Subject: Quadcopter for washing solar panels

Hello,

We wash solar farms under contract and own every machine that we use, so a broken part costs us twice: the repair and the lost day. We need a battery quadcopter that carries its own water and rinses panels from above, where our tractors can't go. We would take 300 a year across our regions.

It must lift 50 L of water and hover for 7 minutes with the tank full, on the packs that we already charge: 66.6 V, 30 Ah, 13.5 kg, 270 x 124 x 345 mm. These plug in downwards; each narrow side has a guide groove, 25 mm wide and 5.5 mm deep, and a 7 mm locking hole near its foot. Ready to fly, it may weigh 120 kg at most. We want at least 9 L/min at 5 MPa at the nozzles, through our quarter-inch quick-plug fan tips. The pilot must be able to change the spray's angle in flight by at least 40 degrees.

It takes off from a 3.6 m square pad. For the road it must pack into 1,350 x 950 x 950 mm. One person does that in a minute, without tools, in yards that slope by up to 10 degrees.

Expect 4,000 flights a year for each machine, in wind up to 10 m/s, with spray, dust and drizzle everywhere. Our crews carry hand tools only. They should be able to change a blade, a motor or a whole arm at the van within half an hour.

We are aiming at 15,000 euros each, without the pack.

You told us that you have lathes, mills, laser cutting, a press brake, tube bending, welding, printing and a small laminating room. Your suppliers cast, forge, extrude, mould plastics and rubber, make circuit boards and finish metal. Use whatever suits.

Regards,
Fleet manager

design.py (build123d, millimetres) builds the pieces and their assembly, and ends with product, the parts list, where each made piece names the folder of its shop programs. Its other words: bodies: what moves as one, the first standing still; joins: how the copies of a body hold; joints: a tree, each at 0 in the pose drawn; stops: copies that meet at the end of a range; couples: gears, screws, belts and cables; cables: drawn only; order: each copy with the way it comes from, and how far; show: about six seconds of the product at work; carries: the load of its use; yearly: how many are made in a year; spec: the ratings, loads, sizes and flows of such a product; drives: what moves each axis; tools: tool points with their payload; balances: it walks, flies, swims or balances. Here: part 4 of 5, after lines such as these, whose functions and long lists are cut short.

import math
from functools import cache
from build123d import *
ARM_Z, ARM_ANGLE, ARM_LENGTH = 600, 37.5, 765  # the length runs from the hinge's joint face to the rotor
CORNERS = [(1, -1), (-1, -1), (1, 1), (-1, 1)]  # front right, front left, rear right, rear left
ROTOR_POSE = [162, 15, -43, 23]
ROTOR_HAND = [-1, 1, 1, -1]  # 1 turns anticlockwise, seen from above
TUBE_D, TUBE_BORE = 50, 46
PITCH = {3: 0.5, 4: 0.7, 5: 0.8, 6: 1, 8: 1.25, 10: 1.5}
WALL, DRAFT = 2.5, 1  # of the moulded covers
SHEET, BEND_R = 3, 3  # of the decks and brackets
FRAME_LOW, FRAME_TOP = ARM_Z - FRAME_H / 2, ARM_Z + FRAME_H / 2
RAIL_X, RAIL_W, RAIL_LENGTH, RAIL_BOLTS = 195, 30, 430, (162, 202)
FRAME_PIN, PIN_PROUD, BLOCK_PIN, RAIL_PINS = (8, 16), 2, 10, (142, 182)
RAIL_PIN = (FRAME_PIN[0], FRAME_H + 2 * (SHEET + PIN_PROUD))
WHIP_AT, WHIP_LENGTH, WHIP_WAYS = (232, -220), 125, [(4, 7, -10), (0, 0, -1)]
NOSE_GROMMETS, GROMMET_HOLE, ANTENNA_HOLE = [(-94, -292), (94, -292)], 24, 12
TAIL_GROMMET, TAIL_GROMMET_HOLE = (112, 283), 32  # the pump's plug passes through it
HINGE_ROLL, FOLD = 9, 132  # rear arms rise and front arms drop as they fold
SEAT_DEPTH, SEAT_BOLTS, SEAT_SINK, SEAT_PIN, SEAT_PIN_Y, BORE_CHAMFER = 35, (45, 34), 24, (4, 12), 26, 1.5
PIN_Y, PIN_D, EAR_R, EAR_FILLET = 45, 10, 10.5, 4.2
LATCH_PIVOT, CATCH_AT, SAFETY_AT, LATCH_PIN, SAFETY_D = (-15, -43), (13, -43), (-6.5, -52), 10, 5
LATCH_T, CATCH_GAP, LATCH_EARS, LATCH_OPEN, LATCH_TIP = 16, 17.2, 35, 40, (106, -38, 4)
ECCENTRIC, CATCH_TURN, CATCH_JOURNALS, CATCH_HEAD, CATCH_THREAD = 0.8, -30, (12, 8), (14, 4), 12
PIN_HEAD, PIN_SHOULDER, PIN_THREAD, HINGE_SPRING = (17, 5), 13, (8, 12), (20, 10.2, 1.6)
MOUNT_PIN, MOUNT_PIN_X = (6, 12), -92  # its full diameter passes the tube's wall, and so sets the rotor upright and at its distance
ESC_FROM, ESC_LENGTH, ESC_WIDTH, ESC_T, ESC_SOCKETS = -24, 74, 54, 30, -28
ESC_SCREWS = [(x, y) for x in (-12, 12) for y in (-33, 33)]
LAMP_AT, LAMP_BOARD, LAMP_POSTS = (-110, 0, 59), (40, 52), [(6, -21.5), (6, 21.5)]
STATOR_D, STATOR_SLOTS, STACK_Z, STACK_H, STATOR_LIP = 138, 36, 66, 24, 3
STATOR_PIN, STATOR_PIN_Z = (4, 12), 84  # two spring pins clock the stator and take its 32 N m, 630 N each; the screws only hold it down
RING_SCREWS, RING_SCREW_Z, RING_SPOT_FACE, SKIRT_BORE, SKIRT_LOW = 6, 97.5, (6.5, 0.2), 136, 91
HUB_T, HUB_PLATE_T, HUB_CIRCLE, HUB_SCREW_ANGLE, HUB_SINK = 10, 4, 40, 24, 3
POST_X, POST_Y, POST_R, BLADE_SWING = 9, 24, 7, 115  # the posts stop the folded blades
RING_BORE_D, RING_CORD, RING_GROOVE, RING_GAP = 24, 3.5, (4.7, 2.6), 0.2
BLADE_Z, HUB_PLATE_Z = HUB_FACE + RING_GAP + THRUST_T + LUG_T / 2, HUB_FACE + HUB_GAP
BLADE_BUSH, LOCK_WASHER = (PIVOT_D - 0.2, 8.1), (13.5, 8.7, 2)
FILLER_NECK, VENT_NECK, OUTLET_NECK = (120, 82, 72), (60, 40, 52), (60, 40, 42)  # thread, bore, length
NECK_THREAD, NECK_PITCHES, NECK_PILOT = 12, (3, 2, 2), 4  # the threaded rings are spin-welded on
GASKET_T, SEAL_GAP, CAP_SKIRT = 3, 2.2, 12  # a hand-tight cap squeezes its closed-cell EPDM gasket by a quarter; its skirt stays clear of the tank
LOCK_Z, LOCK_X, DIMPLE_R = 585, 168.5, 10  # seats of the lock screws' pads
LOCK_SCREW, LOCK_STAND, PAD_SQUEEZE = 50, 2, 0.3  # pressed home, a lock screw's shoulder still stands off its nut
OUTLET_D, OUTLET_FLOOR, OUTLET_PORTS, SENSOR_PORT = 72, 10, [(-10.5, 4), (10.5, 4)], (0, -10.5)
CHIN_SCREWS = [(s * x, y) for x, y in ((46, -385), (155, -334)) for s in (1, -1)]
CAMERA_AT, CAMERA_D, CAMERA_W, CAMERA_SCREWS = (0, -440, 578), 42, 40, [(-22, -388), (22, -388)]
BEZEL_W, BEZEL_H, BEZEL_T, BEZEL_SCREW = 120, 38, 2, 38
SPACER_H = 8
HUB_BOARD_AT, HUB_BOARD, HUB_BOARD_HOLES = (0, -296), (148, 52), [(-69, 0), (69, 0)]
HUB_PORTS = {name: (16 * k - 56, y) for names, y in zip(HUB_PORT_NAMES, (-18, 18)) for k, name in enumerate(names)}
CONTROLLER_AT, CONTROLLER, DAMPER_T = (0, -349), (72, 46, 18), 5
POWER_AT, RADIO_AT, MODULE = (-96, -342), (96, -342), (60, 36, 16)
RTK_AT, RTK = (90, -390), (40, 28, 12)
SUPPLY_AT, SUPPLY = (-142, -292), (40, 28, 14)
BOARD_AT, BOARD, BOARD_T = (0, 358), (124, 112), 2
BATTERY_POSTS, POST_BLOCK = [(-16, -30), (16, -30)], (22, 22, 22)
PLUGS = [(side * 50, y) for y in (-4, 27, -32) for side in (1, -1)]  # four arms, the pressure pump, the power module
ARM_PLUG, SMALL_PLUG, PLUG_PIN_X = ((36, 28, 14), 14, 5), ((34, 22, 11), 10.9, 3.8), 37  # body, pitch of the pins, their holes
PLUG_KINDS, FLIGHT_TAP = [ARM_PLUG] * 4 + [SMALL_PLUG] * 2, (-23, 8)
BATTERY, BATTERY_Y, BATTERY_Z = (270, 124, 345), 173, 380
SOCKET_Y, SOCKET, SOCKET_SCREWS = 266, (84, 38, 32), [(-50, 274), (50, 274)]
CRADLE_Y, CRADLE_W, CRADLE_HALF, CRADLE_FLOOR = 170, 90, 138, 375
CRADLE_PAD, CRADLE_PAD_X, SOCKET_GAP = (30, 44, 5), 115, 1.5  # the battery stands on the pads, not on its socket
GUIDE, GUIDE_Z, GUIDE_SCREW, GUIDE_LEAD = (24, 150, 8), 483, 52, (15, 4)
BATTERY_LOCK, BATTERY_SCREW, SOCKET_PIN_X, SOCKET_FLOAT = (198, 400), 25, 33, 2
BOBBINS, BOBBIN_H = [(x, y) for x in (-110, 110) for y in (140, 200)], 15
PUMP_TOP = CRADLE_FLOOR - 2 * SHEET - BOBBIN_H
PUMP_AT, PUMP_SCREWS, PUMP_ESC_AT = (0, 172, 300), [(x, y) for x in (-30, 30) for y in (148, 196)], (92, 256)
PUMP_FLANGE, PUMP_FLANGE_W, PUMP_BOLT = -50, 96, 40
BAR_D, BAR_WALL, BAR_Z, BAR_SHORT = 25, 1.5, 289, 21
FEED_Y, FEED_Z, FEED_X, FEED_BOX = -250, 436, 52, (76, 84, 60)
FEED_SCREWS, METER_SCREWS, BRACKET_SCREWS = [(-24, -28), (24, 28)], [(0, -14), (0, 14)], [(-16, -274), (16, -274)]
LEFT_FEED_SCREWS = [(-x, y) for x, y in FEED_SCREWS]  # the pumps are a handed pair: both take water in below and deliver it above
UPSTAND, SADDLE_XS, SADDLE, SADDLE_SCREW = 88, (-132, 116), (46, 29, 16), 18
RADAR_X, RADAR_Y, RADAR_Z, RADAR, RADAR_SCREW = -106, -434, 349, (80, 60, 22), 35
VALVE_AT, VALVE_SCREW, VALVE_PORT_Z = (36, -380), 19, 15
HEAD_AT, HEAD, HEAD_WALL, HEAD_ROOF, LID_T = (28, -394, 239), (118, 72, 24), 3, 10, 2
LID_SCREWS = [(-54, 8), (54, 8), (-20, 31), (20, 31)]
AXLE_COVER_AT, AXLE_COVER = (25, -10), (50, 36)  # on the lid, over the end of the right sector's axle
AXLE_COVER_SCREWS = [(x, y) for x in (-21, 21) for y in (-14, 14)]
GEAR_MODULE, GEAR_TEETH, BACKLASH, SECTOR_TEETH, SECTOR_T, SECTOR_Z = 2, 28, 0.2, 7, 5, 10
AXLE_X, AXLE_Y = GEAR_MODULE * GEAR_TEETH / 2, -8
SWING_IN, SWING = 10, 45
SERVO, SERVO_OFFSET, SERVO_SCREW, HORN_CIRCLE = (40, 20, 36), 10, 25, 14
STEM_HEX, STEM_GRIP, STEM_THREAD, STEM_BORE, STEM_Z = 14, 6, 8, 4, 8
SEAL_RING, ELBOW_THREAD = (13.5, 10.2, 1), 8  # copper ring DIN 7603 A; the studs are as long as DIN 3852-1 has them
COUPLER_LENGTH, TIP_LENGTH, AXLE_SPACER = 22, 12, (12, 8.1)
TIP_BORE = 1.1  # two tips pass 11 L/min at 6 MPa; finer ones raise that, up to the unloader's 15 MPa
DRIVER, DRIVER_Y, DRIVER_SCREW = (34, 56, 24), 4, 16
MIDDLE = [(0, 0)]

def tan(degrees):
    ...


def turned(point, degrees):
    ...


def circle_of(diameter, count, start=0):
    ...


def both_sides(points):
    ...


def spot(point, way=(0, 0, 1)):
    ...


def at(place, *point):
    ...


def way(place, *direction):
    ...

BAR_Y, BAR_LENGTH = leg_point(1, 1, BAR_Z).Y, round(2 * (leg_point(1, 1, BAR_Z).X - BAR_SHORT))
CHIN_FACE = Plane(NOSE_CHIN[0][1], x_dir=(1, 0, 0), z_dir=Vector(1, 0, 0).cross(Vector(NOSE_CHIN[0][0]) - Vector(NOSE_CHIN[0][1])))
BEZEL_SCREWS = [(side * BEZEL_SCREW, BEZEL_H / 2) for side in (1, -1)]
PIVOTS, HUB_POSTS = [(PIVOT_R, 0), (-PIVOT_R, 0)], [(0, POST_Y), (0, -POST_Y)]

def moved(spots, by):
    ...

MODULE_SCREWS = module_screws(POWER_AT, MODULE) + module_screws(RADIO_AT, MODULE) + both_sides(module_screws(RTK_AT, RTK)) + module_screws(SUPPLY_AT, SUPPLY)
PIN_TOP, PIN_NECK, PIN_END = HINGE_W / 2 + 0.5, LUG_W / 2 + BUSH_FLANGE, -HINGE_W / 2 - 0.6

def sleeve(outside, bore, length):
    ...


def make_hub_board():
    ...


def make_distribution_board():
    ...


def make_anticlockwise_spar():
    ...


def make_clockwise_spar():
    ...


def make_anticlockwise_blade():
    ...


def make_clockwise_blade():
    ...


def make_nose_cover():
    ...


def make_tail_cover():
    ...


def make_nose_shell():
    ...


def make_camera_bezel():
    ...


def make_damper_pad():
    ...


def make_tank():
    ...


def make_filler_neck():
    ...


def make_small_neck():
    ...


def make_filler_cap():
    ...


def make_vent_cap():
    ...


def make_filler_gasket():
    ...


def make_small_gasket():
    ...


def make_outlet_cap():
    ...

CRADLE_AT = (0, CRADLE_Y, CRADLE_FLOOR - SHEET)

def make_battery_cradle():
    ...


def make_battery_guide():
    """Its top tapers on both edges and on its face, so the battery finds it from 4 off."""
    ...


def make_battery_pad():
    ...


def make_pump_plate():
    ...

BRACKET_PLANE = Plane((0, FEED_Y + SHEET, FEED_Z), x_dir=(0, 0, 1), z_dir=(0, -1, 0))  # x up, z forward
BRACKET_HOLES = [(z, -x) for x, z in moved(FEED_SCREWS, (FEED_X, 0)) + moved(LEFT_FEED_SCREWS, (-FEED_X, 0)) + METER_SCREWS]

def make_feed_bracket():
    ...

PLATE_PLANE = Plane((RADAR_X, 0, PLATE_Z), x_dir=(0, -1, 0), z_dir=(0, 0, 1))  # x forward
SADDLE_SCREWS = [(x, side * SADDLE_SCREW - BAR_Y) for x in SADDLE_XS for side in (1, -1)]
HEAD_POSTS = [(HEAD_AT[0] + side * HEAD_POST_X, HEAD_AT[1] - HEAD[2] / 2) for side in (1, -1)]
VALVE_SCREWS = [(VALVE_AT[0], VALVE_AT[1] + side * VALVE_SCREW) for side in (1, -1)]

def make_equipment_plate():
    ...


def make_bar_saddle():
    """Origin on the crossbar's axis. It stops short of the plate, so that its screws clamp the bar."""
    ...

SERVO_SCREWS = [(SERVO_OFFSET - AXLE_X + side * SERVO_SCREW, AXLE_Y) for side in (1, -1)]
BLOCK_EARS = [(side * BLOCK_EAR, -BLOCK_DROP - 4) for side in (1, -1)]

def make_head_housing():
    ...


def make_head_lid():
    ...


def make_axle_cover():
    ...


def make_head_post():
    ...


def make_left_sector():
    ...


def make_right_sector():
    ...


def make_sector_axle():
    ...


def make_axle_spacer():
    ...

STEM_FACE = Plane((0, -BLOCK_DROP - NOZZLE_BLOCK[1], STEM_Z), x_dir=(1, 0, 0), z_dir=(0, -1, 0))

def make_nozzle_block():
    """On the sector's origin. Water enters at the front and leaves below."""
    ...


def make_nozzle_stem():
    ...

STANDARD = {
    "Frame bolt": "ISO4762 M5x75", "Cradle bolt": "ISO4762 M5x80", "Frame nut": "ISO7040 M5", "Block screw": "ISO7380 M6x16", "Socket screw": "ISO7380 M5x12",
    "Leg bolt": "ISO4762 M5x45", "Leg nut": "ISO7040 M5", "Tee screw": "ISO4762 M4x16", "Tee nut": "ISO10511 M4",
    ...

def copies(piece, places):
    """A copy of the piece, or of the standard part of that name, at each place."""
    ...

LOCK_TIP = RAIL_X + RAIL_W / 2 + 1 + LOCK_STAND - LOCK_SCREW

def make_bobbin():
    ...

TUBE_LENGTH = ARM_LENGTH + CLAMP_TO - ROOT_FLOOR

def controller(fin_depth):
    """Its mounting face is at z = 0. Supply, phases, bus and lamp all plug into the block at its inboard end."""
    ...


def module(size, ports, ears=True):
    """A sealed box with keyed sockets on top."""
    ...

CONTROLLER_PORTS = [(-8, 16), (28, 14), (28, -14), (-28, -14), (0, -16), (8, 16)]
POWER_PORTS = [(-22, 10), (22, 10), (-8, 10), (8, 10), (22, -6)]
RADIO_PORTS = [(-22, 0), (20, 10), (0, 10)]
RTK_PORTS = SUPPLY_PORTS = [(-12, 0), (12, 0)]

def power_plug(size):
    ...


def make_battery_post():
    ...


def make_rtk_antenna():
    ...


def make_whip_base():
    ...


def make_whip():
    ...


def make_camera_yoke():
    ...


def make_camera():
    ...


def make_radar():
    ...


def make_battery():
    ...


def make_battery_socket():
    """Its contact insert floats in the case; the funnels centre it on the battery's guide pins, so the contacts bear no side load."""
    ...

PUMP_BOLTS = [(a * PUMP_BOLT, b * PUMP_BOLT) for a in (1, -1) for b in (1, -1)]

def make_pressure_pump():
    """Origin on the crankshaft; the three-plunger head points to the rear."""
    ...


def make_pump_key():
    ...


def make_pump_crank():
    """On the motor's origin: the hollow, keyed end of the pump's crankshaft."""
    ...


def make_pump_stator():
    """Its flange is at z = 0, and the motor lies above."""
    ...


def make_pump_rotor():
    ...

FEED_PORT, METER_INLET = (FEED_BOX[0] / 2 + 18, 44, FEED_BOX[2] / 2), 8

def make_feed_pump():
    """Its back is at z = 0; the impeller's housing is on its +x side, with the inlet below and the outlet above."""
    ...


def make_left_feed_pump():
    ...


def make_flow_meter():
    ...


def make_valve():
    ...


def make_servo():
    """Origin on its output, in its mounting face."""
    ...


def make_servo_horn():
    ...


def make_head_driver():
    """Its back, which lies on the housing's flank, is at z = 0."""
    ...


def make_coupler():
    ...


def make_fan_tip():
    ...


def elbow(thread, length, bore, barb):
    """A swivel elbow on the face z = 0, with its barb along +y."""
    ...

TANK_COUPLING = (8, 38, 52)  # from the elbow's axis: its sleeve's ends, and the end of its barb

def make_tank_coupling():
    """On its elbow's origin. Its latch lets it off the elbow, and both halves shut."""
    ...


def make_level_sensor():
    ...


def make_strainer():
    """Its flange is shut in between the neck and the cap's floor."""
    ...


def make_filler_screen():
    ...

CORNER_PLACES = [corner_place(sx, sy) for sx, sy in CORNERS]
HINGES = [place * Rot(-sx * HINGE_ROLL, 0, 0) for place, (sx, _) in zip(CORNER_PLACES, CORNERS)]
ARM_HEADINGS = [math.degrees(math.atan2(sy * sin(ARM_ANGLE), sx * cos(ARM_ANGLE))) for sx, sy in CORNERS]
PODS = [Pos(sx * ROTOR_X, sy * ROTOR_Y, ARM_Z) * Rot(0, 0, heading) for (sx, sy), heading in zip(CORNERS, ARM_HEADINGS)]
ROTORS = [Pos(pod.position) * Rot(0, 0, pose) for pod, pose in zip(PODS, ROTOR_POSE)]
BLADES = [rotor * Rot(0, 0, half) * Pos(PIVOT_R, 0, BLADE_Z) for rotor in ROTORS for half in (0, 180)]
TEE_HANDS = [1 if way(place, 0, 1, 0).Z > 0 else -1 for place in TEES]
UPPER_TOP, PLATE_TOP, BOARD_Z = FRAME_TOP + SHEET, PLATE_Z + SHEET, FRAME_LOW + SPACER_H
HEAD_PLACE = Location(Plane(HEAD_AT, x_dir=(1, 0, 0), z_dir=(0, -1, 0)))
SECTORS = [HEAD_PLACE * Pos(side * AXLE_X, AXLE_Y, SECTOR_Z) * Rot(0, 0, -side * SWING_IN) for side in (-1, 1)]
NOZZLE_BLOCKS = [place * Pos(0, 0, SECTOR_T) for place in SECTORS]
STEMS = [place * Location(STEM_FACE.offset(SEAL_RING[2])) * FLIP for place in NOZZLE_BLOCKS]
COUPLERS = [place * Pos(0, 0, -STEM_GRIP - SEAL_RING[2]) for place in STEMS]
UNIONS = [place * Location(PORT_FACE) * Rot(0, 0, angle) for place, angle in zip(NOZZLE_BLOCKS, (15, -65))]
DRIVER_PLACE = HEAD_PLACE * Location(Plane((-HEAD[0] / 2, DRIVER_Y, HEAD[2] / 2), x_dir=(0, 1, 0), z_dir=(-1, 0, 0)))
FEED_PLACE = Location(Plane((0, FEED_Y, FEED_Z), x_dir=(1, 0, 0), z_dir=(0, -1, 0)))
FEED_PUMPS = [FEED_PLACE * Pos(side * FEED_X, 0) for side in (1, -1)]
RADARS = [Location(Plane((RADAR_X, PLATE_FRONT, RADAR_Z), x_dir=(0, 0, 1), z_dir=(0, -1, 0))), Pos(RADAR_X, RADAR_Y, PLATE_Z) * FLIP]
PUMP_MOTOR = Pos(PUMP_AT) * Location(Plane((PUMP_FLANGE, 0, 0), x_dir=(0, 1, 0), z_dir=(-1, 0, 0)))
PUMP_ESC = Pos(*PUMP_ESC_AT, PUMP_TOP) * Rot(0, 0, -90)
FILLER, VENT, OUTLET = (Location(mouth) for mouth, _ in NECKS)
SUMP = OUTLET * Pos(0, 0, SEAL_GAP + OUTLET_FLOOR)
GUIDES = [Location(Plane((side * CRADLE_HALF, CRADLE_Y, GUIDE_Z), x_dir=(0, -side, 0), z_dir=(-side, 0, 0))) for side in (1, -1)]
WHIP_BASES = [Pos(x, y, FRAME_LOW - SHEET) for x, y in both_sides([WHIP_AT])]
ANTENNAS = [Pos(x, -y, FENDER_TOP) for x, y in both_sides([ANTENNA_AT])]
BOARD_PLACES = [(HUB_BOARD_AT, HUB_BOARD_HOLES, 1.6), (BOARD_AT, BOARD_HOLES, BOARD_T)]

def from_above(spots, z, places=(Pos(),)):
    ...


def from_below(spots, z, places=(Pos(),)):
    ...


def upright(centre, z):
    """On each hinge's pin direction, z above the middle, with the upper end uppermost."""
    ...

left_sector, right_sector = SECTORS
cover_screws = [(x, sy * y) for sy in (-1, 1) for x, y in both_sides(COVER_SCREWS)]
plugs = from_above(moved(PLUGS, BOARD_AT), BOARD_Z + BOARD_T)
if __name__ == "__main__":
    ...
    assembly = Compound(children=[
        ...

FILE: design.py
        *copies("Blade screw", from_above(PIVOTS, HUB_PLATE_Z + HUB_PLATE_T + LOCK_WASHER[2], ROTORS)),  # Blade screw
        *copies(make_anticlockwise_spar(), [place for n, place in enumerate(BLADES) if ROTOR_HAND[n // 2] > 0]),  # Anticlockwise spar
        *copies(make_clockwise_spar(), [place for n, place in enumerate(BLADES) if ROTOR_HAND[n // 2] < 0]),  # Clockwise spar
        *copies(make_anticlockwise_blade(), [place for n, place in enumerate(BLADES) if ROTOR_HAND[n // 2] > 0]),  # Anticlockwise blade
        *copies(make_clockwise_blade(), [place for n, place in enumerate(BLADES) if ROTOR_HAND[n // 2] < 0]),  # Clockwise blade

        Pos() * make_nose_cover(),  # Nose cover-1
        Pos() * make_nose_shell(),  # Nose shell-1
        Pos() * make_tail_cover(),  # Tail cover-1
        *copies("Cover screw", from_above(cover_screws, UPPER_TOP + WALL)),  # Cover screw
        *copies("Chin screw", from_above(CHIN_SCREWS, FRAME_LOW)),  # Chin screw
        Location(CHIN_FACE) * make_camera_bezel(),  # Camera bezel-1
        *copies("Bezel screw", from_above(BEZEL_SCREWS, BEZEL_T, [Location(CHIN_FACE)])),  # Bezel screw
        *copies("Bezel nut", from_below(BEZEL_SCREWS, -WALL, [Location(CHIN_FACE)])),  # Bezel nut
        Pos(CAMERA_AT) * make_camera_yoke(),  # Camera yoke-1
        Pos(CAMERA_AT) * make_camera(),  # Camera-1
        *copies(make_rtk_antenna(), ANTENNAS),  # RTK antenna
        *copies("Antenna nut", from_below(MIDDLE, -WALL, ANTENNAS)),  # Antenna nut
        *copies(make_whip_base(), WHIP_BASES),  # Whip base
        *copies(make_whip(), [base * spot((0, 0, -22), aim) for base, aim in zip(WHIP_BASES, WHIP_WAYS)]),  # Whip
        *copies("Whip nut", from_above(MIDDLE, SHEET, WHIP_BASES)),  # Whip nut
        Pos(*CONTROLLER_AT, FRAME_LOW) * make_damper_pad(),  # Damper pad-1
        Pos(*CONTROLLER_AT, FRAME_LOW + DAMPER_T) * module(CONTROLLER, CONTROLLER_PORTS, ears=False),  # Flight controller-1
        Pos(*POWER_AT, FRAME_LOW) * module(MODULE, POWER_PORTS),  # Power module-1
        Pos(*SUPPLY_AT, FRAME_LOW) * module(SUPPLY, SUPPLY_PORTS),  # Flight supply-1
        Pos(*RADIO_AT, FRAME_LOW) * module(MODULE, RADIO_PORTS),  # Radio-1
        *copies(module(RTK, RTK_PORTS), from_above(both_sides([RTK_AT]), FRAME_LOW)),  # RTK receiver
        *copies("Module screw", from_above(MODULE_SCREWS + CAMERA_SCREWS, FRAME_LOW + 3)),  # Module screw
        Pos(*HUB_BOARD_AT, BOARD_Z) * make_hub_board(),  # Hub board-1
        Pos(*BOARD_AT, BOARD_Z) * make_distribution_board(),  # Distribution board-1
        *copies(sleeve(6, 3.2, SPACER_H), [Pos(x, y, FRAME_LOW) for place, holes, _ in BOARD_PLACES for x, y in moved(holes, place)]),  # Board spacer
        *copies("Board screw", [Pos(x, y, BOARD_Z + thick) for place, holes, thick in BOARD_PLACES for x, y in moved(holes, place)]),  # Board screw
        *copies(power_plug(ARM_PLUG[0]), plugs[:4]),  # Power plug
        *copies(power_plug(SMALL_PLUG[0]), plugs[4:]),  # Small power plug
        *copies(make_battery_post(), from_above(moved(BATTERY_POSTS, BOARD_AT), BOARD_Z + BOARD_T)),  # Battery post

        Pos() * make_tank(),  # Tank-1
        FILLER * make_filler_neck(),  # Filler neck-1
        *copies(make_small_neck(), [VENT, OUTLET]),  # Small neck
        *copies(make_small_gasket(), [VENT, OUTLET]),  # Small gasket
        FILLER * make_filler_screen(),  # Filler screen-1
        FILLER * make_filler_gasket(),  # Filler gasket-1
        FILLER * Pos(0, 0, SEAL_GAP) * Rot(0, 0, -20) * make_filler_cap(),  # Filler cap-1
        VENT * Pos(0, 0, SEAL_GAP) * make_vent_cap(),  # Vent cap-1
        OUTLET * Pos(0, 0, SEAL_GAP) * make_outlet_cap(),  # Outlet cap-1
        OUTLET * Pos(0, 0, SEAL_GAP) * make_strainer(),  # Strainer-1
        *copies(elbow(12, 9, 8, 10), from_above(OUTLET_PORTS, 0, [SUMP])),  # Outlet elbow
        *copies(make_tank_coupling(), from_above(OUTLET_PORTS, 0, [SUMP])),  # Tank coupling
        SUMP * Pos(*SENSOR_PORT) * make_level_sensor(),  # Level sensor-1

        Pos(CRADLE_AT) * make_battery_cradle(),  # Battery cradle-1
        *copies(make_battery_guide(), GUIDES),  # Battery guide
        *copies("Guide screw", from_below([(0, GUIDE_SCREW), (0, -GUIDE_SCREW)], -SHEET, GUIDES)),  # Guide screw
        *copies(make_battery_pad(), from_above(both_sides([(CRADLE_PAD_X, CRADLE_Y)]), CRADLE_FLOOR)),  # Battery pad
        Pos(0, BATTERY_Y, BATTERY_Z) * make_battery(),  # Battery-1
        Pos(0, SOCKET_Y, UPPER_TOP) * make_battery_socket(),  # Battery socket-1
        *copies("Battery socket screw", from_above(SOCKET_SCREWS, UPPER_TOP + 4)),  # Battery socket screw
        *copies(make_bobbin(), from_above(BOBBINS, PUMP_TOP + SHEET)),  # Bobbin
        *copies("Bobbin screw", from_below(BOBBINS, PUMP_TOP) + from_above(BOBBINS, CRADLE_FLOOR)),  # Bobbin screw
        Pos(0, 0, PUMP_TOP) * make_pump_plate(),  # Pump plate-1
        Pos(PUMP_AT) * make_pressure_pump(),  # Pressure pump-1
        *copies("Pump screw", from_above(PUMP_SCREWS, PUMP_TOP + SHEET)),  # Pump screw
        PUMP_MOTOR * make_pump_stator(),  # Pump stator-1
        PUMP_MOTOR * make_pump_rotor(),  # Pump rotor-1
        PUMP_MOTOR * make_pump_key(),  # Pump key-1
        PUMP_MOTOR * make_pump_crank(),  # Pump crank-1
        *copies("Pump motor screw", from_above(PUMP_BOLTS, 6, [PUMP_MOTOR])),  # Pump motor screw
        PUMP_ESC * controller(8),  # Pump controller-1
        *copies("Pump controller screw", from_below(ESC_SCREWS, -3, [PUMP_ESC])),  # Pump controller screw

        Location(BRACKET_PLANE) * make_feed_bracket(),  # Feed bracket-1
        *copies("Bracket screw", from_below(BRACKET_SCREWS, FRAME_LOW - 2 * SHEET)),  # Bracket screw
        FEED_PUMPS[0] * make_feed_pump(),  # Feed pump-1
        FEED_PUMPS[1] * make_left_feed_pump(),  # Left feed pump-1
        FEED_PLACE * make_flow_meter(),  # Flow meter-1
        *copies("Feed screw", from_below(BRACKET_HOLES, 0, [Location(BRACKET_PLANE)])),  # Feed screw
        Location(PLATE_PLANE) * make_equipment_plate(),  # Equipment plate-1
        *copies(make_bar_saddle(), [Location(Plane.YZ.shift_origin((0, -BAR_Y, BAR_Z)).offset(x - SADDLE[2] / 2)) for x in SADDLE_XS]),  # Bar saddle
        *copies("Saddle screw", from_above(SADDLE_SCREWS, PLATE_TOP)),  # Saddle screw
        *copies(make_radar(), RADARS),  # Radar
        *copies("Radar screw", from_above([(RADAR_SCREW, 0), (-RADAR_SCREW, 0)], 3, RADARS)),  # Radar screw
        Pos(*VALVE_AT, PLATE_TOP) * make_valve(),  # Valve-1
        *copies("Valve screw", from_above(VALVE_SCREWS, PLATE_TOP + 4)),  # Valve screw

        HEAD_PLACE * make_head_housing(),  # Head housing-1
        HEAD_PLACE * Pos(0, 0, HEAD[2]) * make_head_lid(),  # Head lid-1
        *copies("Lid screw", from_above(LID_SCREWS, HEAD[2] + LID_T, [HEAD_PLACE])),  # Lid screw
        HEAD_PLACE * Pos(*AXLE_COVER_AT, HEAD[2] + LID_T) * make_axle_cover(),  # Axle cover-1
        *copies("Axle cover screw", from_above(moved(AXLE_COVER_SCREWS, AXLE_COVER_AT), HEAD[2] + 2 * LID_T, [HEAD_PLACE])),  # Axle cover screw
        *copies(make_head_post(), from_above(HEAD_POSTS, HEAD_AT[2] + HEAD[1] / 2)),  # Head post
        *copies("Post screw", from_above(HEAD_POSTS, PLATE_TOP)),  # Post screw
        DRIVER_PLACE * make_head_driver(),  # Head driver-1
        *copies("Driver screw", from_above([(DRIVER_SCREW, 0), (-DRIVER_SCREW, 0)], DRIVER[0] - 3, [DRIVER_PLACE])),  # Driver screw
        HEAD_PLACE * Pos(-AXLE_X, AXLE_Y) * make_servo(),  # Servo-1
        left_sector * Pos(0, 0, -SECTOR_Z) * make_servo_horn(),  # Servo horn-1
        *copies("Servo screw", from_below(SERVO_SCREWS, -3, [HEAD_PLACE])),  # Servo screw
        left_sector * make_left_sector(),  # Left sector-1
        *copies("Horn screw", from_above(circle_of(HORN_CIRCLE, 2, 90), SECTOR_T, [left_sector])),  # Horn screw
        right_sector * make_right_sector(),  # Right sector-1
        HEAD_PLACE * Pos(AXLE_X, AXLE_Y, HEAD_WALL) * make_sector_axle(),  # Sector axle-1
        HEAD_PLACE * Pos(AXLE_X, AXLE_Y, SECTOR_Z + SECTOR_T + 0.2) * make_axle_spacer(),  # Axle spacer-1
        *copies(make_nozzle_block(), NOZZLE_BLOCKS),  # Nozzle block
        *copies("Nozzle block screw", from_below(BLOCK_EARS, 0, SECTORS)),  # Nozzle block screw
        *copies(elbow(8, ELBOW_THREAD, 4, 8), UNIONS),  # Hose elbow
        *copies(make_nozzle_stem(), STEMS),  # Nozzle stem
        *copies(sleeve(*SEAL_RING), STEMS + COUPLERS),  # Seal ring
        *copies(make_coupler(), COUPLERS),  # Coupler
        *copies(make_fan_tip(), from_above(MIDDLE, -COUPLER_LENGTH, COUPLERS)),  # Fan tip
    ])


# ---------------------------------------------------------------- Cables and hoses
ARM_NAMES = ["front right", "front left", "rear right", "rear left"]
RED, BLACK, HOSE, BRAID = "red rubber", "black rubber", "#e6e6dc plastic", "stainless steel"
VERTICAL = Vector(0, 0, 1)


def cable(d, finish, *route):
    """A run through corner points, rounded to four diameters where there is room. A name in the route changes the body."""
    body, bodies, points = "frame", [], []
    for item in route:
        if isinstance(item, str):
            body = item
        else:
            bodies.append(body)
            points.append(Vector(item))
    lengths = [(b - a).length for a, b in zip(points, points[1:])]
    ways = [(b - a).normalized() for a, b in zip(points, points[1:])]
    needs = [0] + [max(4 * d * tan(a.get_angle(b) / 2), 2 * d) for a, b in zip(ways, ways[1:])] + [0]
    room = [min(1, 0.98 * length / (a + b + 1e-9)) for length, a, b in zip(lengths, needs, needs[1:])]
    through = [(bodies[0], points[0], ways[0])]
    for k in range(1, len(points) - 1):
        back = needs[k] * min(room[k - 1], room[k])
        for point, heading in ((points[k] - ways[k - 1] * back, ways[k - 1]), (points[k] + ways[k] * back, ways[k])):
            if min((point - through[-1][1]).length, (point - points[-1]).length) > d:
                through.append((bodies[k], point, heading))
    through.append((bodies[-1], points[-1], ways[-1]))
    return {"d": d, "finish": finish, "through": [[name, [round(v, 2) for v in point], [round(v, 4) for v in heading]] for name, point, heading in through]}


def port(place, size, offset, base=FRAME_LOW):
    return Vector(place[0] + offset[0], place[1] + offset[1], base + size[2] + 4)


def raised(point, z):
    return Vector(point.X, point.Y, z)


def jumper(start, end, z=612):
    return cable(3, BLACK, start, raised(start, z), raised(end, z), end)


def plug_mouth(n, pole=0):
    (x, y), (size, pitch, _) = PLUGS[n], PLUG_KINDS[n]
    return Vector(x + math.copysign(size[0] / 2, x), BOARD_AT[1] + y - pole * math.copysign(pitch / 2, x), BOARD_Z + BOARD_T + size[2] / 2)


HUB_TOPS = {name: Vector(*moved([place], HUB_BOARD_AT)[0], BOARD_Z + 1.6) for name, place in HUB_PORTS.items()}
CONTROLLER_TOPS = [port(CONTROLLER_AT, CONTROLLER, p, FRAME_LOW + DAMPER_T) for p in CONTROLLER_PORTS]
POWER_TOPS, RADIO_TOPS = [port(POWER_AT, MODULE, p) for p in POWER_PORTS], [port(RADIO_AT, MODULE, p) for p in RADIO_PORTS]
SUPPLY_TOPS = [port(SUPPLY_AT, SUPPLY, p) for p in SUPPLY_PORTS]
OUTER_LANE, INNER_LANE = RAIL_X + 8, RAIL_X - 0.5  # in the rails, outside the bolts
COIL_FROM, COIL_LENGTH, COIL_R = -510, 330, 18


def arm_cables(k):
    (sx, sy), arm = CORNERS[k], f"{ARM_NAMES[k]} arm"

    def joint(x, y, z):
        return at(CORNER_PLACES[k], x, y, 0) + VERTICAL * z

    def pod(*point):
        return at(PODS[k], *point)

    def slack(start, end):
        """Three loose turns in the tube, which pay out as the arm folds. The angles are taken from the red lead's."""
        hand, steps = -sx * sy, 18
        first, last = 90 + hand * (start - 30), 1080 + hand * end
        return [pod(COIL_FROM + COIL_LENGTH * n / steps, *turned((COIL_R, 0), first + (last - first) * n / steps)) for n in range(steps + 1)]

    # Each lead is sleeved and plugs in at both ends. The three are coiled on the bench, and go into the tube before the pod is closed.
    runs = []
    for pole, finish, turns in ((1, RED, slack(0, 0)), (-1, BLACK, slack(-120, -180))):
        start, z = plug_mouth(k, pole), 4 * pole
        if sy > 0:
            inside = [(sx * 145, start.Y, start.Z), joint(-90, 9, z)]
        else:
            inside = [(sx * 108, start.Y, start.Z), (sx * OUTER_LANE, 232, 608 + z), (sx * OUTER_LANE, 150, 608 + z), (sx * OUTER_LANE, 60, ARM_Z + z), joint(-76, 9, z)]
        runs.append(cable(7, finish, start, *inside, arm, joint(200, 9, z), *turns, pod(-120, 16 * pole, 2), pod(ESC_SOCKETS, 16 * pole, 2)))
    start = HUB_TOPS[arm]
    inside = [(sx * 135, -276, 612), (sx * INNER_LANE, -232, 612), (sx * INNER_LANE, 200, 612), joint(-83, -9, 0)] if sy > 0 else [(sx * 140, -290, 606), joint(-100, -9, 0)]
    runs.append(cable(4, BLACK, start, raised(start, 612), *inside, arm, joint(200, -9, 0), *slack(120, 90), pod(-120, 0, 1), pod(ESC_SOCKETS, 0, 1)))
    runs += [cable(4.5, "yellow rubber", arm, pod(ESC_SOCKETS, y, 14), pod(-47, y, 14), pod(-47, y, STACK_Z)) for y in (-5, 0, 5)]
    lamp_x, _, lamp_z = LAMP_AT
    runs.append(cable(3, BLACK, arm, pod(ESC_SOCKETS, 11, 18), pod(-46, 11, 18), pod(-46, 11, 46), pod(-86, 4, 46), pod(-86, 0, 79), pod(lamp_x + 2, 0, 79), pod(lamp_x + 2, 0, lamp_z + 1.6)))
    return runs


def down_lead(start, grommet, offset, *route):
    """From a socket in the nose, through one of the two grommets in its deck."""
    x, y = moved([offset], NOSE_GROMMETS[grommet])[0]
    return cable(3, BLACK, start, raised(start, 616), (x, y, 616), (x, y, 535), *route)

def body_cables():
    grommet_x, grommet_y = TAIL_GROMMET
    runs = []
    for pole, finish, (x, y) in zip((1, -1), (RED, BLACK), moved(BATTERY_POSTS, BOARD_AT)):
        runs.append(cable(10, finish, (x, 275, UPPER_TOP), (x, 275, 593), (x, y - POST_BLOCK[1] / 2, 593)))
        start, drop, end = plug_mouth(4, pole), grommet_x + 4 * pole, at(PUMP_ESC, ESC_SOCKETS, 16 * pole, -24)
        runs.append(cable(6, finish, start, (drop, start.Y, start.Z), (drop, grommet_y, 602), (drop, grommet_y, 420), (end.X, 322, 385), (end.X, 322, end.Z), end))
    for lane in (-5, 0, 5):
        start, end = at(PUMP_ESC, ESC_SOCKETS, lane, -12), at(PUMP_MOTOR, PUMP_FLANGE_W / 2, lane + 10, 3)
        runs.append(cable(4, "yellow rubber", start, (start.X, 305 + lane, start.Z), (end.X, 305 + lane, end.Z + 30), (end.X, 255, end.Z), end))
    start, end = at(PUMP_ESC, ESC_SOCKETS, 12, -12), at(PUMP_MOTOR, PUMP_FLANGE_W / 2, 22, 3)
    runs.append(cable(3, BLACK, start, (start.X, 317, start.Z), (end.X, 317, end.Z + 30), (end.X, 255, end.Z), end))
    start, end = HUB_TOPS["pump controller"], at(PUMP_ESC, ESC_SOCKETS, 0, -24)
    runs.append(cable(3, BLACK, start, raised(start, 620), (135, -276, 620), (INNER_LANE, -232, 620), (INNER_LANE, 232, 620), (grommet_x, grommet_y + 6, 620), (grommet_x, grommet_y + 6, 425), (end.X, 312, 390), (end.X, 312, end.Z), end))
    start, end = plug_mouth(5), POWER_TOPS[0]
    runs.append(cable(5, RED, start, (-105, start.Y, start.Z), (-INNER_LANE, 232, 620), (-INNER_LANE, -232, 620), raised(end, 620), end))
    start, end = Vector(*moved([FLIGHT_TAP], BOARD_AT)[0], BOARD_Z + BOARD_T), SUPPLY_TOPS[0]
    runs.append(cable(4, RED, start, raised(start, 614), (-105, 330, 614), (-INNER_LANE, 232, 604), (-INNER_LANE, -232, 604), raised(end, 606), end))
    start, end = Vector(0, SOCKET_SCREWS[0][1], UPPER_TOP), HUB_TOPS["battery"]
    runs.append(cable(3, BLACK, start, raised(start, 618), (0, 290, 618), (135, 290, 604), (INNER_LANE, 232, 604), (INNER_LANE, -232, 604), (135, -272, 604), raised(end, 604), end))
    runs += [jumper(POWER_TOPS[1], HUB_TOPS["equipment supply"]), jumper(POWER_TOPS[4], HUB_TOPS["power module"], 622), jumper(SUPPLY_TOPS[1], HUB_TOPS["flight supply"], 606)]
    runs += [jumper(HUB_TOPS["rotor bus"], CONTROLLER_TOPS[0], 616), jumper(HUB_TOPS["equipment bus"], CONTROLLER_TOPS[5], 616), jumper(CONTROLLER_TOPS[1], RADIO_TOPS[0])]
    runs.append(jumper(CONTROLLER_TOPS[4], Vector(0, CAMERA_SCREWS[0][1] - 2, FRAME_LOW + 7)))
    for side, top, radio, antenna, whip in zip((1, -1), CONTROLLER_TOPS[2:], RADIO_TOPS[1:], ANTENNAS, WHIP_BASES):
        inner, outer = (port((side * RTK_AT[0], RTK_AT[1]), RTK, (side * x, y)) for x, y in RTK_PORTS)
        runs += [jumper(top, inner), jumper(at(antenna, 0, 0, -12), outer, 608)]
        end = at(whip, 0, 0, 7)
        runs.append(cable(2.5, BLACK, radio, raised(radio, 625), (side * 130, -290, 625), (side * 185, -240, 588), (end.X, end.Y - 2, 588), end))
    for n, pump in enumerate(FEED_PUMPS):
        end = at(pump, 0, FEED_BOX[1] / 2, 40)
        runs.append(down_lead(POWER_TOPS[3 - n], 1 - n, (0, -5), raised(end, 505), end))
    meter, driver, sensor = at(FEED_PLACE, 0, 0, FEED_PORT[2] + 13), at(DRIVER_PLACE, 0, DRIVER[2] / 2, DRIVER[0] / 2), at(SUMP, *SENSOR_PORT, 22)
    front, down = (at(radar, 0, -RADAR[1] / 2 - 4, 10) for radar in RADARS)
    runs += [
        down_lead(HUB_TOPS["flow meter"], 1, (-5, 0), (40, -335, 500), (0, -335, meter.Z), meter),
        down_lead(HUB_TOPS["level sensor"], 1, (5, 3), (90, -232, 510), (150, -232, 480), (150, -232, 215), (sensor.X, -30, 150), raised(sensor, 150), sensor),
        down_lead(HUB_TOPS["front radar"], 0, (5, 0), (-10, -330, 500), (-10, -330, 385), (-45, -470, 375), (-45, front.Y, front.Z), front),
        down_lead(HUB_TOPS["down radar"], 0, (0, 5), (-16, -326, 495), (-16, -326, 380), (-90, -335, 262), (down.X, -380, 262), (down.X, -394, down.Z - 3), down),
        down_lead(HUB_TOPS["head driver"], 0, (-5, 0), (-4, -330, 505), (-4, -330, 380), (driver.X, -335, driver.Z), driver),
    ]
    servo, coil, out = at(HEAD_PLACE, -AXLE_X - 10, AXLE_Y, -25), Vector(VALVE_AT[0], VALVE_AT[1] + 14, PLATE_TOP + 50), driver - VERTICAL * 12
    runs.append(cable(3, BLACK, out, (out.X, servo.Y, servo.Z), servo))
    runs.append(cable(3, BLACK, driver + VERTICAL * 12, (driver.X, -340, driver.Z + 12), (coil.X, -335, coil.Z), coil))
    return runs


def hoses():
    # Ear clamps on the barbs and swaged ends on the pressure hoses are left out
    runs = []
    for n, side in enumerate((1, -1)):
        barb, inlet, outlet = at(SUMP, *OUTLET_PORTS[1 - n], 9.5) - Vector(0, TANK_COUPLING[2]), *(at(FEED_PUMPS[n], side * FEED_PORT[0], end * FEED_PORT[1], FEED_PORT[2]) for end in (-1, 1))
        meter = at(FEED_PLACE, 0, 44, FEED_PORT[2] + side * METER_INLET)
        runs.append(cable(14, HOSE, barb, barb + Vector(0, -40), (side * 135, inlet.Y, 215), raised(inlet, 330), inlet))
        runs.append(cable(13, BLACK, outlet, raised(outlet, 525), raised(meter, 525), meter))
    meter, suction = at(FEED_PLACE, 0, -44, FEED_PORT[2]), Vector(PUMP_AT) + Vector(2, 74, -40)
    runs.append(cable(17, HOSE, meter, raised(meter, 330), (25, meter.Y, 208), (75, 40, 208), raised(suction, 195), suction))
    delivery, valve = Vector(PUMP_AT) + Vector(55, 74, -12), Vector(*VALVE_AT, PLATE_TOP + VALVE_PORT_Z)
    inlet = valve + Vector(-19, 22)
    runs.append(cable(10, BLACK, delivery, delivery + Vector(50, 0), (105, 200, 215), (90, -265, 215), (inlet.X + 30, -300, inlet.Z), (inlet.X, -335, inlet.Z), inlet))
    for side, union, body in zip((-1, 1), UNIONS, ("left nozzle", "right nozzle")):
        start, end, approach = valve + Vector(side * 36, 0), at(union, 0, 16, 7.5), at(union, 0, 50, 7.5)
        loop = [start - Vector(14, 0), (-45, -385, 335), (-55, -436, 320)] if side < 0 else [(110, start.Y, start.Z), (112, -445, 325)]
        runs.append(cable(7, BRAID, start, *loop, body, approach, end))
    return runs


# ---------------------------------------------------------------- Pieces
ANODISED, MATT, STEEL = "black anodised", "black plastic", "stainless steel"
AL, AL_HARD, AL_SHEET = "aluminium 6061-T6", "aluminium 7075-T6", "aluminium 5052-H32"
MADE = {
    (AL, ANODISED): ["Nose deck", "Tail deck", "Front upper deck", "Upper deck", "Rail", "Cross member", "Right corner block", "Left corner block", "Leg", "Leg socket", "Crossbar", "Motor mount", "Clamp cap",
                     "Motor base", "Bell", "Hub plate", "Pump plate", "Bar saddle", "Head housing", "Head lid", "Axle cover"],
    (AL, "aluminium"): ["Outer spacer", "Inner spacer", "Shaft collar", "Head post", "Crush sleeve"],
    (AL_HARD, ANODISED): ["Hinge seat", "Arm root", "Hub"],
    (AL_SHEET, ANODISED): ["Battery cradle", "Feed bracket", "Equipment plate"],
    ("stainless steel 303", STEEL): ["Blade bush", "Sector axle", "Nozzle stem"],
    ("stainless steel 304", STEEL): ["Shaft washer"],
    ("stainless steel 420", STEEL): ["Motor shaft", "Hinge pin", "Catch pin", "Catch roller"],
    ("brass C360", "brass"): ["Left sector", "Right sector"],
    (AL_HARD, "black hard anodised"): ["Latch lever", "Nozzle block"],
    ("PA6-GF30", MATT): ["Pod cover", "Pod shroud", "Tee half", "Mirrored tee half"],
    ("PA6-GF30", "#25282a plastic"): ["Anticlockwise spar", "Clockwise spar", "Anticlockwise blade", "Clockwise blade"],
    ("PC-ABS", "#85898a paint"): ["Nose cover", "Tail cover"],
    ("PC-ABS", "#36393a paint"): ["Nose shell"],
    ("PP", MATT): ["Filler cap", "Vent cap"],
    ("HDPE", "#f1f4f2 plastic"): ["Tank", "Filler neck", "Small neck"],
    ("acetal (POM)", MATT): ["Thrust washer", "Outlet cap", "Battery guide", "Axle spacer"],
    ("acrylic", "white plastic"): ["Lamp lens"],
    ("acrylic", MATT): ["Camera bezel"],
    ("rubber EPDM", BLACK): ["Tank pad", "Front tank pad", "Battery pad", "Foot", "Tube collar"],
    ("foam", "grey rubber"): ["Damper pad", "Cover seal", "Filler gasket", "Small gasket"],
    ("FR4", "green plastic"): ["Lamp board", "Hub board", "Distribution board"],
}


def thread(d, start, end, male=False, pitch=None):
    return {"male": male, "d": d, "pitch": pitch or PITCH[d], "from": list(start), "to": list(end)}


def threads(d, spots, z0, z1, male=False, pitch=None):
    return [thread(d, (x, y, z0), (x, y, z1), male, pitch) for x, y in spots]


def unit(name, finish, grams, material=None, **more):
    return {"bought": name, "finish": finish, "grams": grams, **({"material": material} if material else {}), **more}


BEARING_NAME = "BEARING 6004-2RS"
MOTOR_KIT = "frameless brushless outrunner motor 13824, 36 slots, 42 poles, 45 rpm/V, 67 V 8 kW peak"
PUMP_MOTOR_NAME, SERVO_NAME = "brushless outrunner motor 67 V, 1.6 kW rated and 3.5 kW peak, 3000 rpm, with thermistor", "sealed geared servo 12 V, 4 N m, with position sensor"
ESC_NAME, GIMBAL_NAME = "potted speed controller 18S 150 A, CAN, with finned heat sink, sealed sockets and 12 V lamp output", "1080p camera on a brushless gimbal motor, 12 V 3 W"
NOZZLE_NAME, WHIP_NAME = f"quarter-inch quick coupler with O-ring and 25 degree fan tip, {TIP_BORE} mm bore", "hinged whip antenna 2.4 GHz"
PUMP_NAME = "three-plunger pump with unloader, 11 L/min, 15 MPa"
COUPLING_NAME = "quick coupling, both halves self-sealing, with swivel elbow M12 x 1.5 and captive O-ring, for 10 mm hose"
BOUGHT = {
    "Bearing inner ring": unit(BEARING_NAME, "steel", 22, "bearing steel 100Cr6"), "Bearing outer ring": unit(BEARING_NAME, "steel", 47, "bearing steel 100Cr6"),
    "Arm tube": unit(f"carbon fibre tube {TUBE_D} x {TUBE_BORE} x {TUBE_LENGTH}", "#141516 paint", 330, "carbon fibre"),
    "Hinge bush": unit("bronze flanged bush 10 x 12 x 12", "brass", 4, "phosphor bronze"),
    "Roller bush": unit("PTFE-lined bronze bush ISO 3547 10 x 12 x 15", "brass", 4, "phosphor bronze"),
    "Hinge spring": unit("disc spring DIN 2093 20 x 10.2 x 1.5, free height 1.8, stainless", STEEL, 2.7, "stainless spring steel 301"),
    **{name: unit(f"slotted spring pin ISO 8752 {d} x {length}, stainless", STEEL, grams, "stainless spring steel 301")
       for name, (d, length), grams in (("Frame pin", FRAME_PIN, 3.8), ("Rail pin", RAIL_PIN, 17), ("Seat pin", SEAT_PIN, 0.7), ("Mount pin", MOUNT_PIN, 1.6), ("Stator pin", STATOR_PIN, 0.7))},
    "Friction ring": unit(f"ORING {RING_BORE_D}x{RING_CORD}", BLACK, 1, "rubber EPDM"),
    "Lock washer": unit("wedge-lock washer pair 8.7 x 13.5 x 2", STEEL, 1.3, "stainless steel 316"),
    "Seal ring": unit("copper sealing ring DIN 7603 A 10 x 13.5 x 1", "copper", 0.5, "copper"),
    "Pump key": unit("parallel key DIN 6885 A 5 x 5 x 16", "steel", 3, "steel C45"),
    "Safety pin": unit(f"ball-lock pin {SAFETY_D} x {LATCH_EARS}", MATT, 11, "stainless steel 304"),
    "Stator": unit(MOTOR_KIT, "copper", 1150), "Magnet ring": unit(MOTOR_KIT, "blackened steel", 545),
    "Speed controller": unit(ESC_NAME, ANODISED, 315),
    "Pump controller": unit("potted speed controller 18S 80 A, CAN, with 60 A fuse, current limit and input for the motor's thermistor", ANODISED, 200),
    "Lamp post": unit("nylon hexagon standoff M3 x 25", MATT, 1, "PA6", threads=threads(3, MIDDLE, 0, -6, True) + threads(3, MIDDLE, 25, 18)),
    "Board spacer": unit("nylon spacer 6 x 3.2 x 8", MATT, 0.2, "PA6"),
    "Rivet nut": unit("rivet nut M6", STEEL, 4, "stainless steel 304", threads=threads(6, MIDDLE, 1, -13)),
    "Tank lock screw": unit("knurled thumb screw DIN 464 M6 x 50 with locking patch", "blackened steel", 36, "stainless steel 304", threads=threads(6, MIDDLE, 0, -LOCK_SCREW, True)),
    "Lock pad": unit("ball-ended rubber thrust pad 20 with M6 insert", BLACK, 4, "rubber NBR", threads=threads(6, MIDDLE, 0, LOCK_X - LOCK_TIP - PAD_SQUEEZE)),
    "Battery lock screw": unit("knurled thumb screw DIN 464 M6 x 25 with locking patch", "blackened steel", 31, "stainless steel 304", threads=threads(6, MIDDLE, 0, -BATTERY_SCREW, True)),
    "Grommet": unit("rubber grommet 18 x 24 x 3", BLACK, 3, "rubber EPDM"), "Small grommet": unit("rubber grommet 6 x 12 x 3", BLACK, 1, "rubber EPDM"),
    "Large grommet": unit("rubber grommet 26 x 32 x 3", BLACK, 4, "rubber EPDM"),
    "Bobbin": unit("rubber mount 20 x 15, M5 inside at both ends", BLACK, 14, threads=threads(5, MIDDLE, 0, 6) + threads(5, MIDDLE, BOBBIN_H, BOBBIN_H - 6)),
    "Camera yoke": unit(GIMBAL_NAME, MATT, 45), "Camera": unit(GIMBAL_NAME, MATT, 50),
    "RTK antenna": unit("helical GNSS antenna", MATT, 25, threads=threads(8, MIDDLE, 0, -12, True)),
    # Each whip is set by hand on its friction hinge, and is drawn fixed
    "Whip base": unit(WHIP_NAME, MATT, 8, threads=threads(6, MIDDLE, 0, 7, True)), "Whip": unit(WHIP_NAME, MATT, 10),
    "Flight controller": unit("sealed flight controller 12 V 5 W", ANODISED, 110),
    "Power module": unit("sealed power module 67 V to 12 V 20 A, CAN, with two switched outputs, each current-limited", ANODISED, 110),
    "Flight supply": unit("sealed power module 67 V to 12 V 3 A", ANODISED, 30),
    "Radio": unit("control and video radio 12 V 6 W", "aluminium", 70),
    "RTK receiver": unit("RTK receiver 5 V 1 W", ANODISED, 30),
    "Radar": unit("sealed 77 GHz radar 12 V 2 W, CAN", MATT, 100),
    "Power plug": unit("sealed keyed plug and board socket with two 8 mm contacts, 150 A continuous", "yellow plastic", 30),
    "Small power plug": unit("keyed plug and board socket XT90, 30 A continuous and 90 A peak", "yellow plastic", 16),
    "Battery post": unit("board screw terminal M10 with insulating boot, 400 A continuous and 700 A for 30 s", "brass", 60),
    "Battery": unit("lithium battery 18S 66.6 V 30 Ah, with fuse, protection board, thermistor, CAN and main switch", "#585c60 paint", 13500),
    "Battery socket": unit("blind-mate battery socket with floating insert and four data contacts, 350 A continuous and 700 A for 30 s", MATT, 170),
    "Pressure pump": unit(PUMP_NAME, "brass", 1920, threads=threads(6, moved(PUMP_SCREWS, (0, -PUMP_AT[1])), PUMP_TOP - PUMP_AT[2], PUMP_TOP - PUMP_AT[2] - 11)
                          + [thread(5, (PUMP_FLANGE, y, z), (PUMP_FLANGE + 12, y, z)) for y, z in PUMP_BOLTS]),
    "Pump crank": unit(PUMP_NAME, "steel", 80),
    "Pump stator": unit(PUMP_MOTOR_NAME, ANODISED, 620), "Pump rotor": unit(PUMP_MOTOR_NAME, ANODISED, 380),
    **{name: unit(f"brushless impeller pump 12 V 50 W, 6 L/min, {hand}-hand, inlet below, outlet with non-return valve above", MATT, 350, threads=threads(4, screws, 0, 9))
       for name, hand, screws in (("Feed pump", "right", FEED_SCREWS), ("Left feed pump", "left", LEFT_FEED_SCREWS))},
    "Flow meter": unit("turbine flow meter 1 to 15 L/min, 5 V", "aluminium", 60, threads=threads(4, METER_SCREWS, 0, 9)),
    "Valve": unit("solenoid valve 12 V 10 W, 15 MPa, two outlets", MATT, 260),
    "Servo": unit(SERVO_NAME, MATT, 70), "Servo horn": unit(SERVO_NAME, "aluminium", 8, threads=threads(3, circle_of(HORN_CIRCLE, 2, 90), SECTOR_Z, 4)),
    "Head driver": unit("sealed CAN servo and valve driver 12 V 5 A", "#4a4d4d plastic", 55),
    "Hose elbow": unit("high-pressure swivel elbow M8 x 1 with captive O-ring", STEEL, 14, "stainless steel 304", threads=threads(8, MIDDLE, 0, -ELBOW_THREAD, True, 1)),
    "Coupler": unit(NOZZLE_NAME, "brass", 28, "brass C360", threads=threads(10, MIDDLE, 0, -8, False, 1)), "Fan tip": unit(NOZZLE_NAME, "#1f6b45 plastic", 12),
    "Outlet elbow": unit(COUPLING_NAME, MATT, 8, "PP", threads=threads(12, MIDDLE, 0, -9, True, 1.5)), "Tank coupling": unit(COUPLING_NAME, MATT, 12, "PP"),
    "Level sensor": unit("optical liquid level sensor M8 with captive O-ring and sealed plug, 5 V", MATT, 9, threads=threads(8, MIDDLE, 0, -OUTLET_FLOOR, True)),
    "Strainer": unit("flanged mesh strainer 40 x 36", STEEL, 10, "stainless steel 304"),
    "Filler screen": unit("filler screen basket 82 x 60", "white plastic", 25, "PP"),
}
PIECES = {name: {"folder": name.lower().replace(" ", "_"), "material": material, "finish": finish} for (material, finish), names in MADE.items() for name in names}
PIECES |= BOUGHT
for name, size in STANDARD.items():  # bolts have lock nuts, and screws in tapped holes a locking patch
    patched = size.startswith(("ISO4762", "ISO7380")) and name.endswith("screw") and name not in ("Tee screw", "Bezel screw", "Blade screw")
    PIECES[name] = {"bought": size + " stainless" * (not size.startswith(("ISO2338", "DIN", "CLINCH"))) + " with locking patch" * patched, "material": "stainless steel 304"}
for ring, neck, pitch in zip(("Filler neck", "Small neck"), (FILLER_NECK, VENT_NECK), NECK_PITCHES):
    PIECES[ring]["threads"] = threads(neck[0], MIDDLE, 0, -NECK_THREAD, True, pitch)
for cap, neck, pitch in zip(("Filler cap", "Vent cap", "Outlet cap"), (FILLER_NECK, VENT_NECK, OUTLET_NECK), NECK_PITCHES):
    PIECES[cap]["threads"] = threads(neck[0], MIDDLE, -CAP_SKIRT, -SEAL_GAP, False, pitch)
PIECES["Hinge pin"]["threads"] = threads(PIN_THREAD[0], MIDDLE, PIN_END - 2, PIN_END - PIN_THREAD[1], True)
PIECES["Catch pin"]["threads"] = threads(CATCH_JOURNALS[1], MIDDLE, -LATCH_EARS / 2, -LATCH_EARS / 2 - CATCH_THREAD, True)
PIECES["Nozzle block"]["threads"] = [thread(10, STEM_FACE.origin, STEM_FACE.offset(-STEM_THREAD - 0.5).origin, False, 1)]
PIECES["Nozzle stem"]["threads"] = threads(10, MIDDLE, 2, STEM_THREAD, True, 1) + threads(10, MIDDLE, -STEM_GRIP - 2, -STEM_GRIP - STEM_THREAD, True, 1)


# ---------------------------------------------------------------- Bodies, joints and joins
def named(piece, count=1, group=0):
    """The names of one group of count copies."""
    return [f"{piece}-{group * count + n + 1}" for n in range(count)]


def gathered(counts, group):
    return [name for piece, count in counts.items() for name in named(piece, count, group)]


def blade_name(n, piece="blade"):
    hand = ROTOR_HAND[n // 2]
    return f"{'Anticlockwise' if hand > 0 else 'Clockwise'} {piece}-{2 * ROTOR_HAND[:n // 2].count(hand) + n % 2 + 1}"


def tee_name(n):
    return f"{'Tee half' if TEE_HANDS[n] > 0 else 'Mirrored tee half'}-{n // 2 + 1}"


def hinge(name, on, moves, point, axis, **more):
    return {"name": name, "type": "hinge", "on": on, "moves": moves, "at": list(point), "axis": list(axis), **more}


def blades_folded(k):
    """Joint values that lay a propeller's blades along its arm, splayed away from the body."""
    (sx, sy), name = CORNERS[k], ARM_NAMES[k]
    turn = (ARM_HEADINGS[k] + 90 - sx * sy * (14 if sy > 0 else 30) - ROTOR_POSE[k]) % 360
    return {f"{name} rotor": round(turn if ROTOR_HAND[k] > 0 else 360 - turn, 1), f"{name} blade 1": 90, f"{name} blade 2": -90}


ARM_PARTS = {"Arm root": 1, "Hinge bush": 2, "Catch pin": 1, "Catch roller": 1, "Roller bush": 1, "Catch nut": 1, "Arm tube": 1, "Root bolt": 1, "Root nut": 1, "Tube collar": 1, "Motor mount": 1, "Mount pin": 1, "Clamp cap": 1, "Clamp screw": 4,
             "Motor base": 1, "Base screw": 4, "Bearing outer ring": 2, "Outer spacer": 1, "Stator": 1, "Stator pin": 2, "Stator screw": 3, "Speed controller": 1, "Controller screw": 4,
             "Lamp post": 2, "Lamp board": 1, "Lamp screw": 2, "Pod shroud": 1, "Lamp lens": 1, "Pod cover": 1, "Pod screw": 3}
ROTOR_PARTS = {"Bearing inner ring": 2, "Inner spacer": 1, "Shaft collar": 1, "Motor shaft": 1, "Shaft washer": 1, "Shaft screw": 1, "Bell": 1, "Magnet ring": 1, "Ring screw": RING_SCREWS,
               "Hub": 1, "Hub screw": 4, "Hub plate": 1, "Hub plate screw": 2, "Blade bush": 2, "Thrust washer": 4, "Friction ring": 2, "Lock washer": 2, "Blade screw": 2}
NOZZLE_PARTS = {"Nozzle block": 1, "Nozzle block screw": 2, "Hose elbow": 1, "Nozzle stem": 1, "Coupler": 1, "Fan tip": 1}
BODIES = {
    "frame": ["Nose deck-1"], "camera": ["Camera-1"], "pump rotor": ["Pump rotor-1", "Pump key-1", "Pump crank-1"],
    "left nozzle": ["Left sector-1", "Servo horn-1", *named("Horn screw", 2), *gathered(NOZZLE_PARTS, 0), "Seal ring-1", "Seal ring-3"],
    "right nozzle": ["Right sector-1", *gathered(NOZZLE_PARTS, 1), "Seal ring-2", "Seal ring-4"],
}
JOINTS = [
    hinge("left nozzle swing", "frame", "left nozzle", SECTORS[0].position, (0, 1, 0), range=[0, SWING]),
    hinge("right nozzle swing", "frame", "right nozzle", SECTORS[1].position, (0, 1, 0), range=[-SWING, 0]),
    hinge("camera tilt", "frame", "camera", CAMERA_AT, (1, 0, 0), range=[0, 90]),
    hinge("pump shaft", "frame", "pump rotor", PUMP_AT, (1, 0, 0)),
]
DRIVES = [
    {"joint": "left nozzle swing", "by": ["Servo-1", "Servo horn-1"], "rated": 2, "peak": 4, "speed": 120},
    {"joint": "camera tilt", "by": ["Camera yoke-1", "Camera-1"], "rated": 0.03, "peak": 0.06, "speed": 90},
    {"joint": "pump shaft", "by": ["Pump stator-1", "Pump rotor-1"], "rated": 5, "peak": 11, "speed": 18000},
]
CLINCH_HOSTS = ["Front upper deck-1"] * 4 + ["Upper deck-1"] * 6 + ["Pump plate-1"] * 4 + ["Equipment plate-1"] * 2
CLINCHED = {host: [f"Clinch nut-{n + 1}" for n, other in enumerate(CLINCH_HOSTS) if other == host] for host in CLINCH_HOSTS} | {"Nose deck-1": named("Large clinch nut", 2)}
BOARD_FITTINGS = named("Power plug", 4) + named("Small power plug", 2) + named("Battery post", 2)
JOINS = [
    *([nut, host, "press"] for host, nuts in CLINCHED.items() for nut in nuts), ["Front tank pad-1", "Front upper deck-1", "glue"],
    ["Cover seal-1", "Front upper deck-1", "glue"], ["Cover seal-2", "Upper deck-1", "glue"],
    ["Filler gasket-1", "Filler cap-1", "press"], ["Small gasket-1", "Vent cap-1", "press"], ["Small gasket-2", "Outlet cap-1", "press"],
    *(["Tank-1", name, "rests"] for name in [*named("Tank pad", 4), "Front tank pad-1"]), *(["Battery-1", name, "rests"] for name in named("Battery pad", 2)),
    *([name, f"Rail-{n // 2 + 1}", "glue"] for n, name in enumerate(named("Tank pad", 4))), *([name, "Battery cradle-1", "glue"] for name in named("Battery pad", 2)),
    *([name, host, "crimp"] for name, host in zip(named("Rivet nut", 4), ("Rail-1", "Rail-2", "Battery cradle-1", "Battery cradle-1"))),
    # Only the socket is soldered in; the lead's plug, drawn in one with it, pulls off
    *([name, "Distribution board-1", "solder"] for name in BOARD_FITTINGS),
    *([name, "Tank-1", "weld"] for name in ["Filler neck-1", *named("Small neck", 2)]),
    ["Damper pad-1", "Nose deck-1", "glue"], ["Flight controller-1", "Damper pad-1", "glue"], ["Sector axle-1", "Head housing-1", "press"],
]
STOPS = []
for k, name in enumerate(ARM_NAMES):
    arm, rotor, latch, safety, n = f"{name} arm", f"{name} rotor", f"{name} latch", f"{name} safety pin", k + 1
    pin_way, seat, root, lever, roller = way(HINGES[k], 0, 0, 1), f"Hinge seat-{n}", f"Arm root-{n}", f"Latch lever-{n}", f"Catch roller-{n}"
    block, rail = f"{('Right', 'Left')[k % 2]} corner block-{k // 2 + 1}", f"Rail-{k % 2 + 1}"
    decks = ("Nose deck-1", "Front upper deck-1") if k < 2 else ("Tail deck-1", "Upper deck-1")
    first = {latch: LATCH_OPEN, **blades_folded(k), **blades_folded(k % 2)}
    if k < 2:  # a front arm folds in under the rear arm of its side
        first |= {f"{ARM_NAMES[k + 2]} latch": LATCH_OPEN, **blades_folded(k + 2), f"{ARM_NAMES[k + 2]} fold": FOLD}
    BODIES |= {arm: gathered(ARM_PARTS, k), rotor: gathered(ROTOR_PARTS, k), latch: [lever], safety: [f"Safety pin-{n}"]}
    JOINTS += [
        {"name": safety, "type": "slide", "on": "frame", "moves": safety, "at": list(at(HINGES[k], *SAFETY_AT, 0)), "axis": list(way(upright(SAFETY_AT, 0)[k], 0, 0, 1)), "range": [0, 40], "loose": True},
        hinge(latch, "frame", latch, at(HINGES[k], *LATCH_PIVOT, 0), -pin_way, range=[0, LATCH_OPEN], holds_by=[f"Latch washer-{n}", lever]),
        # The latch holds the arm open; folded, it is held by the safety pin in the parking hole
        hinge(f"{name} fold", "frame", arm, at(HINGES[k], 0, PIN_Y, 0), pin_way, range=[0, FOLD], after=first, holds_by=[lever, roller]),
        hinge(rotor, arm, rotor, PODS[k].position, (0, 0, ROTOR_HAND[k])),
    ]
    DRIVES.append({"joint": rotor, "by": [f"Stator-{n}", f"Magnet ring-{n}"], "rated": 18, "peak": 32, "speed": 14400})
    STOPS += [{"joint": f"{name} fold", "at": end, "between": [root, seat]} for end in (0, FOLD)]
    STOPS += [{"joint": latch, "at": 0, "between": [lever, roller]}, {"joint": latch, "at": LATCH_OPEN, "between": [lever, seat]}]
    for b in (2 * k, 2 * k + 1):
        pivot = f"{name} blade {b % 2 + 1}"
        BODIES[pivot] = [blade_name(b), blade_name(b, "spar")]
        JOINS.append([blade_name(b), blade_name(b, "spar"), "overmould"])
        JOINTS.append(hinge(pivot, rotor, pivot, BLADES[b].position, (0, 0, 1), range=[-BLADE_SWING, BLADE_SWING], holds_by=[f"Thrust washer-{2 * b + 1}", blade_name(b)]))
        STOPS += [{"joint": pivot, "at": end, "between": [blade_name(b), f"Hub-{n}"]} for end in (-BLADE_SWING, BLADE_SWING)]
    JOINS += [
        [f"Latch pivot-{n}", seat, "glue"], *([bush, root, "press"] for bush in named("Hinge bush", 2, k)), [f"Mount pin-{n}", f"Motor mount-{n}", "press"],
        *([pin, host, "press"] for pin in named("Seat pin", 2, k) for host in (block, seat)),
        *([pin, host, "press"] for layer, deck_name in enumerate(decks) for pin in named("Frame pin", 2, 4 * layer + k) for host in (block, deck_name)),
        *([pin, host, "press"] for pin in named("Rail pin", 2, k) for host in (rail, *decks)),
        *([pin, host, "press"] for pin in named("Stator pin", 2, k) for host in (f"Motor base-{n}", f"Stator-{n}")),
        [f"Arm tube-{n}", root, "glue"], [f"Tube collar-{n}", f"Arm tube-{n}", "press"],
        [f"Roller bush-{n}", roller, "press"], [f"Motor shaft-{n}", f"Bell-{n}", "press"], [f"Lamp lens-{n}", f"Pod shroud-{n}", "glue"],
        [f"Foot-{n}", f"Leg-{k % 2 + 1}", "press"],
    ]


# ---------------------------------------------------------------- Order of assembly
def put(names, side=None, travel=60):
    names = [names] if isinstance(names, str) else names
    return {"put": names} if side is None else {"put": names, "from": [round(v, 5) for v in Vector(side).normalized()], "travel": travel}


def group(name, *steps):
    return {"group": name, "steps": list(steps)}


ABOVE, BELOW, FRONT, BACK, RIGHT, LEFT = (0, 0, 1), (0, 0, -1), (0, -1, 0), (0, 1, 0), (1, 0, 0), (-1, 0, 0)
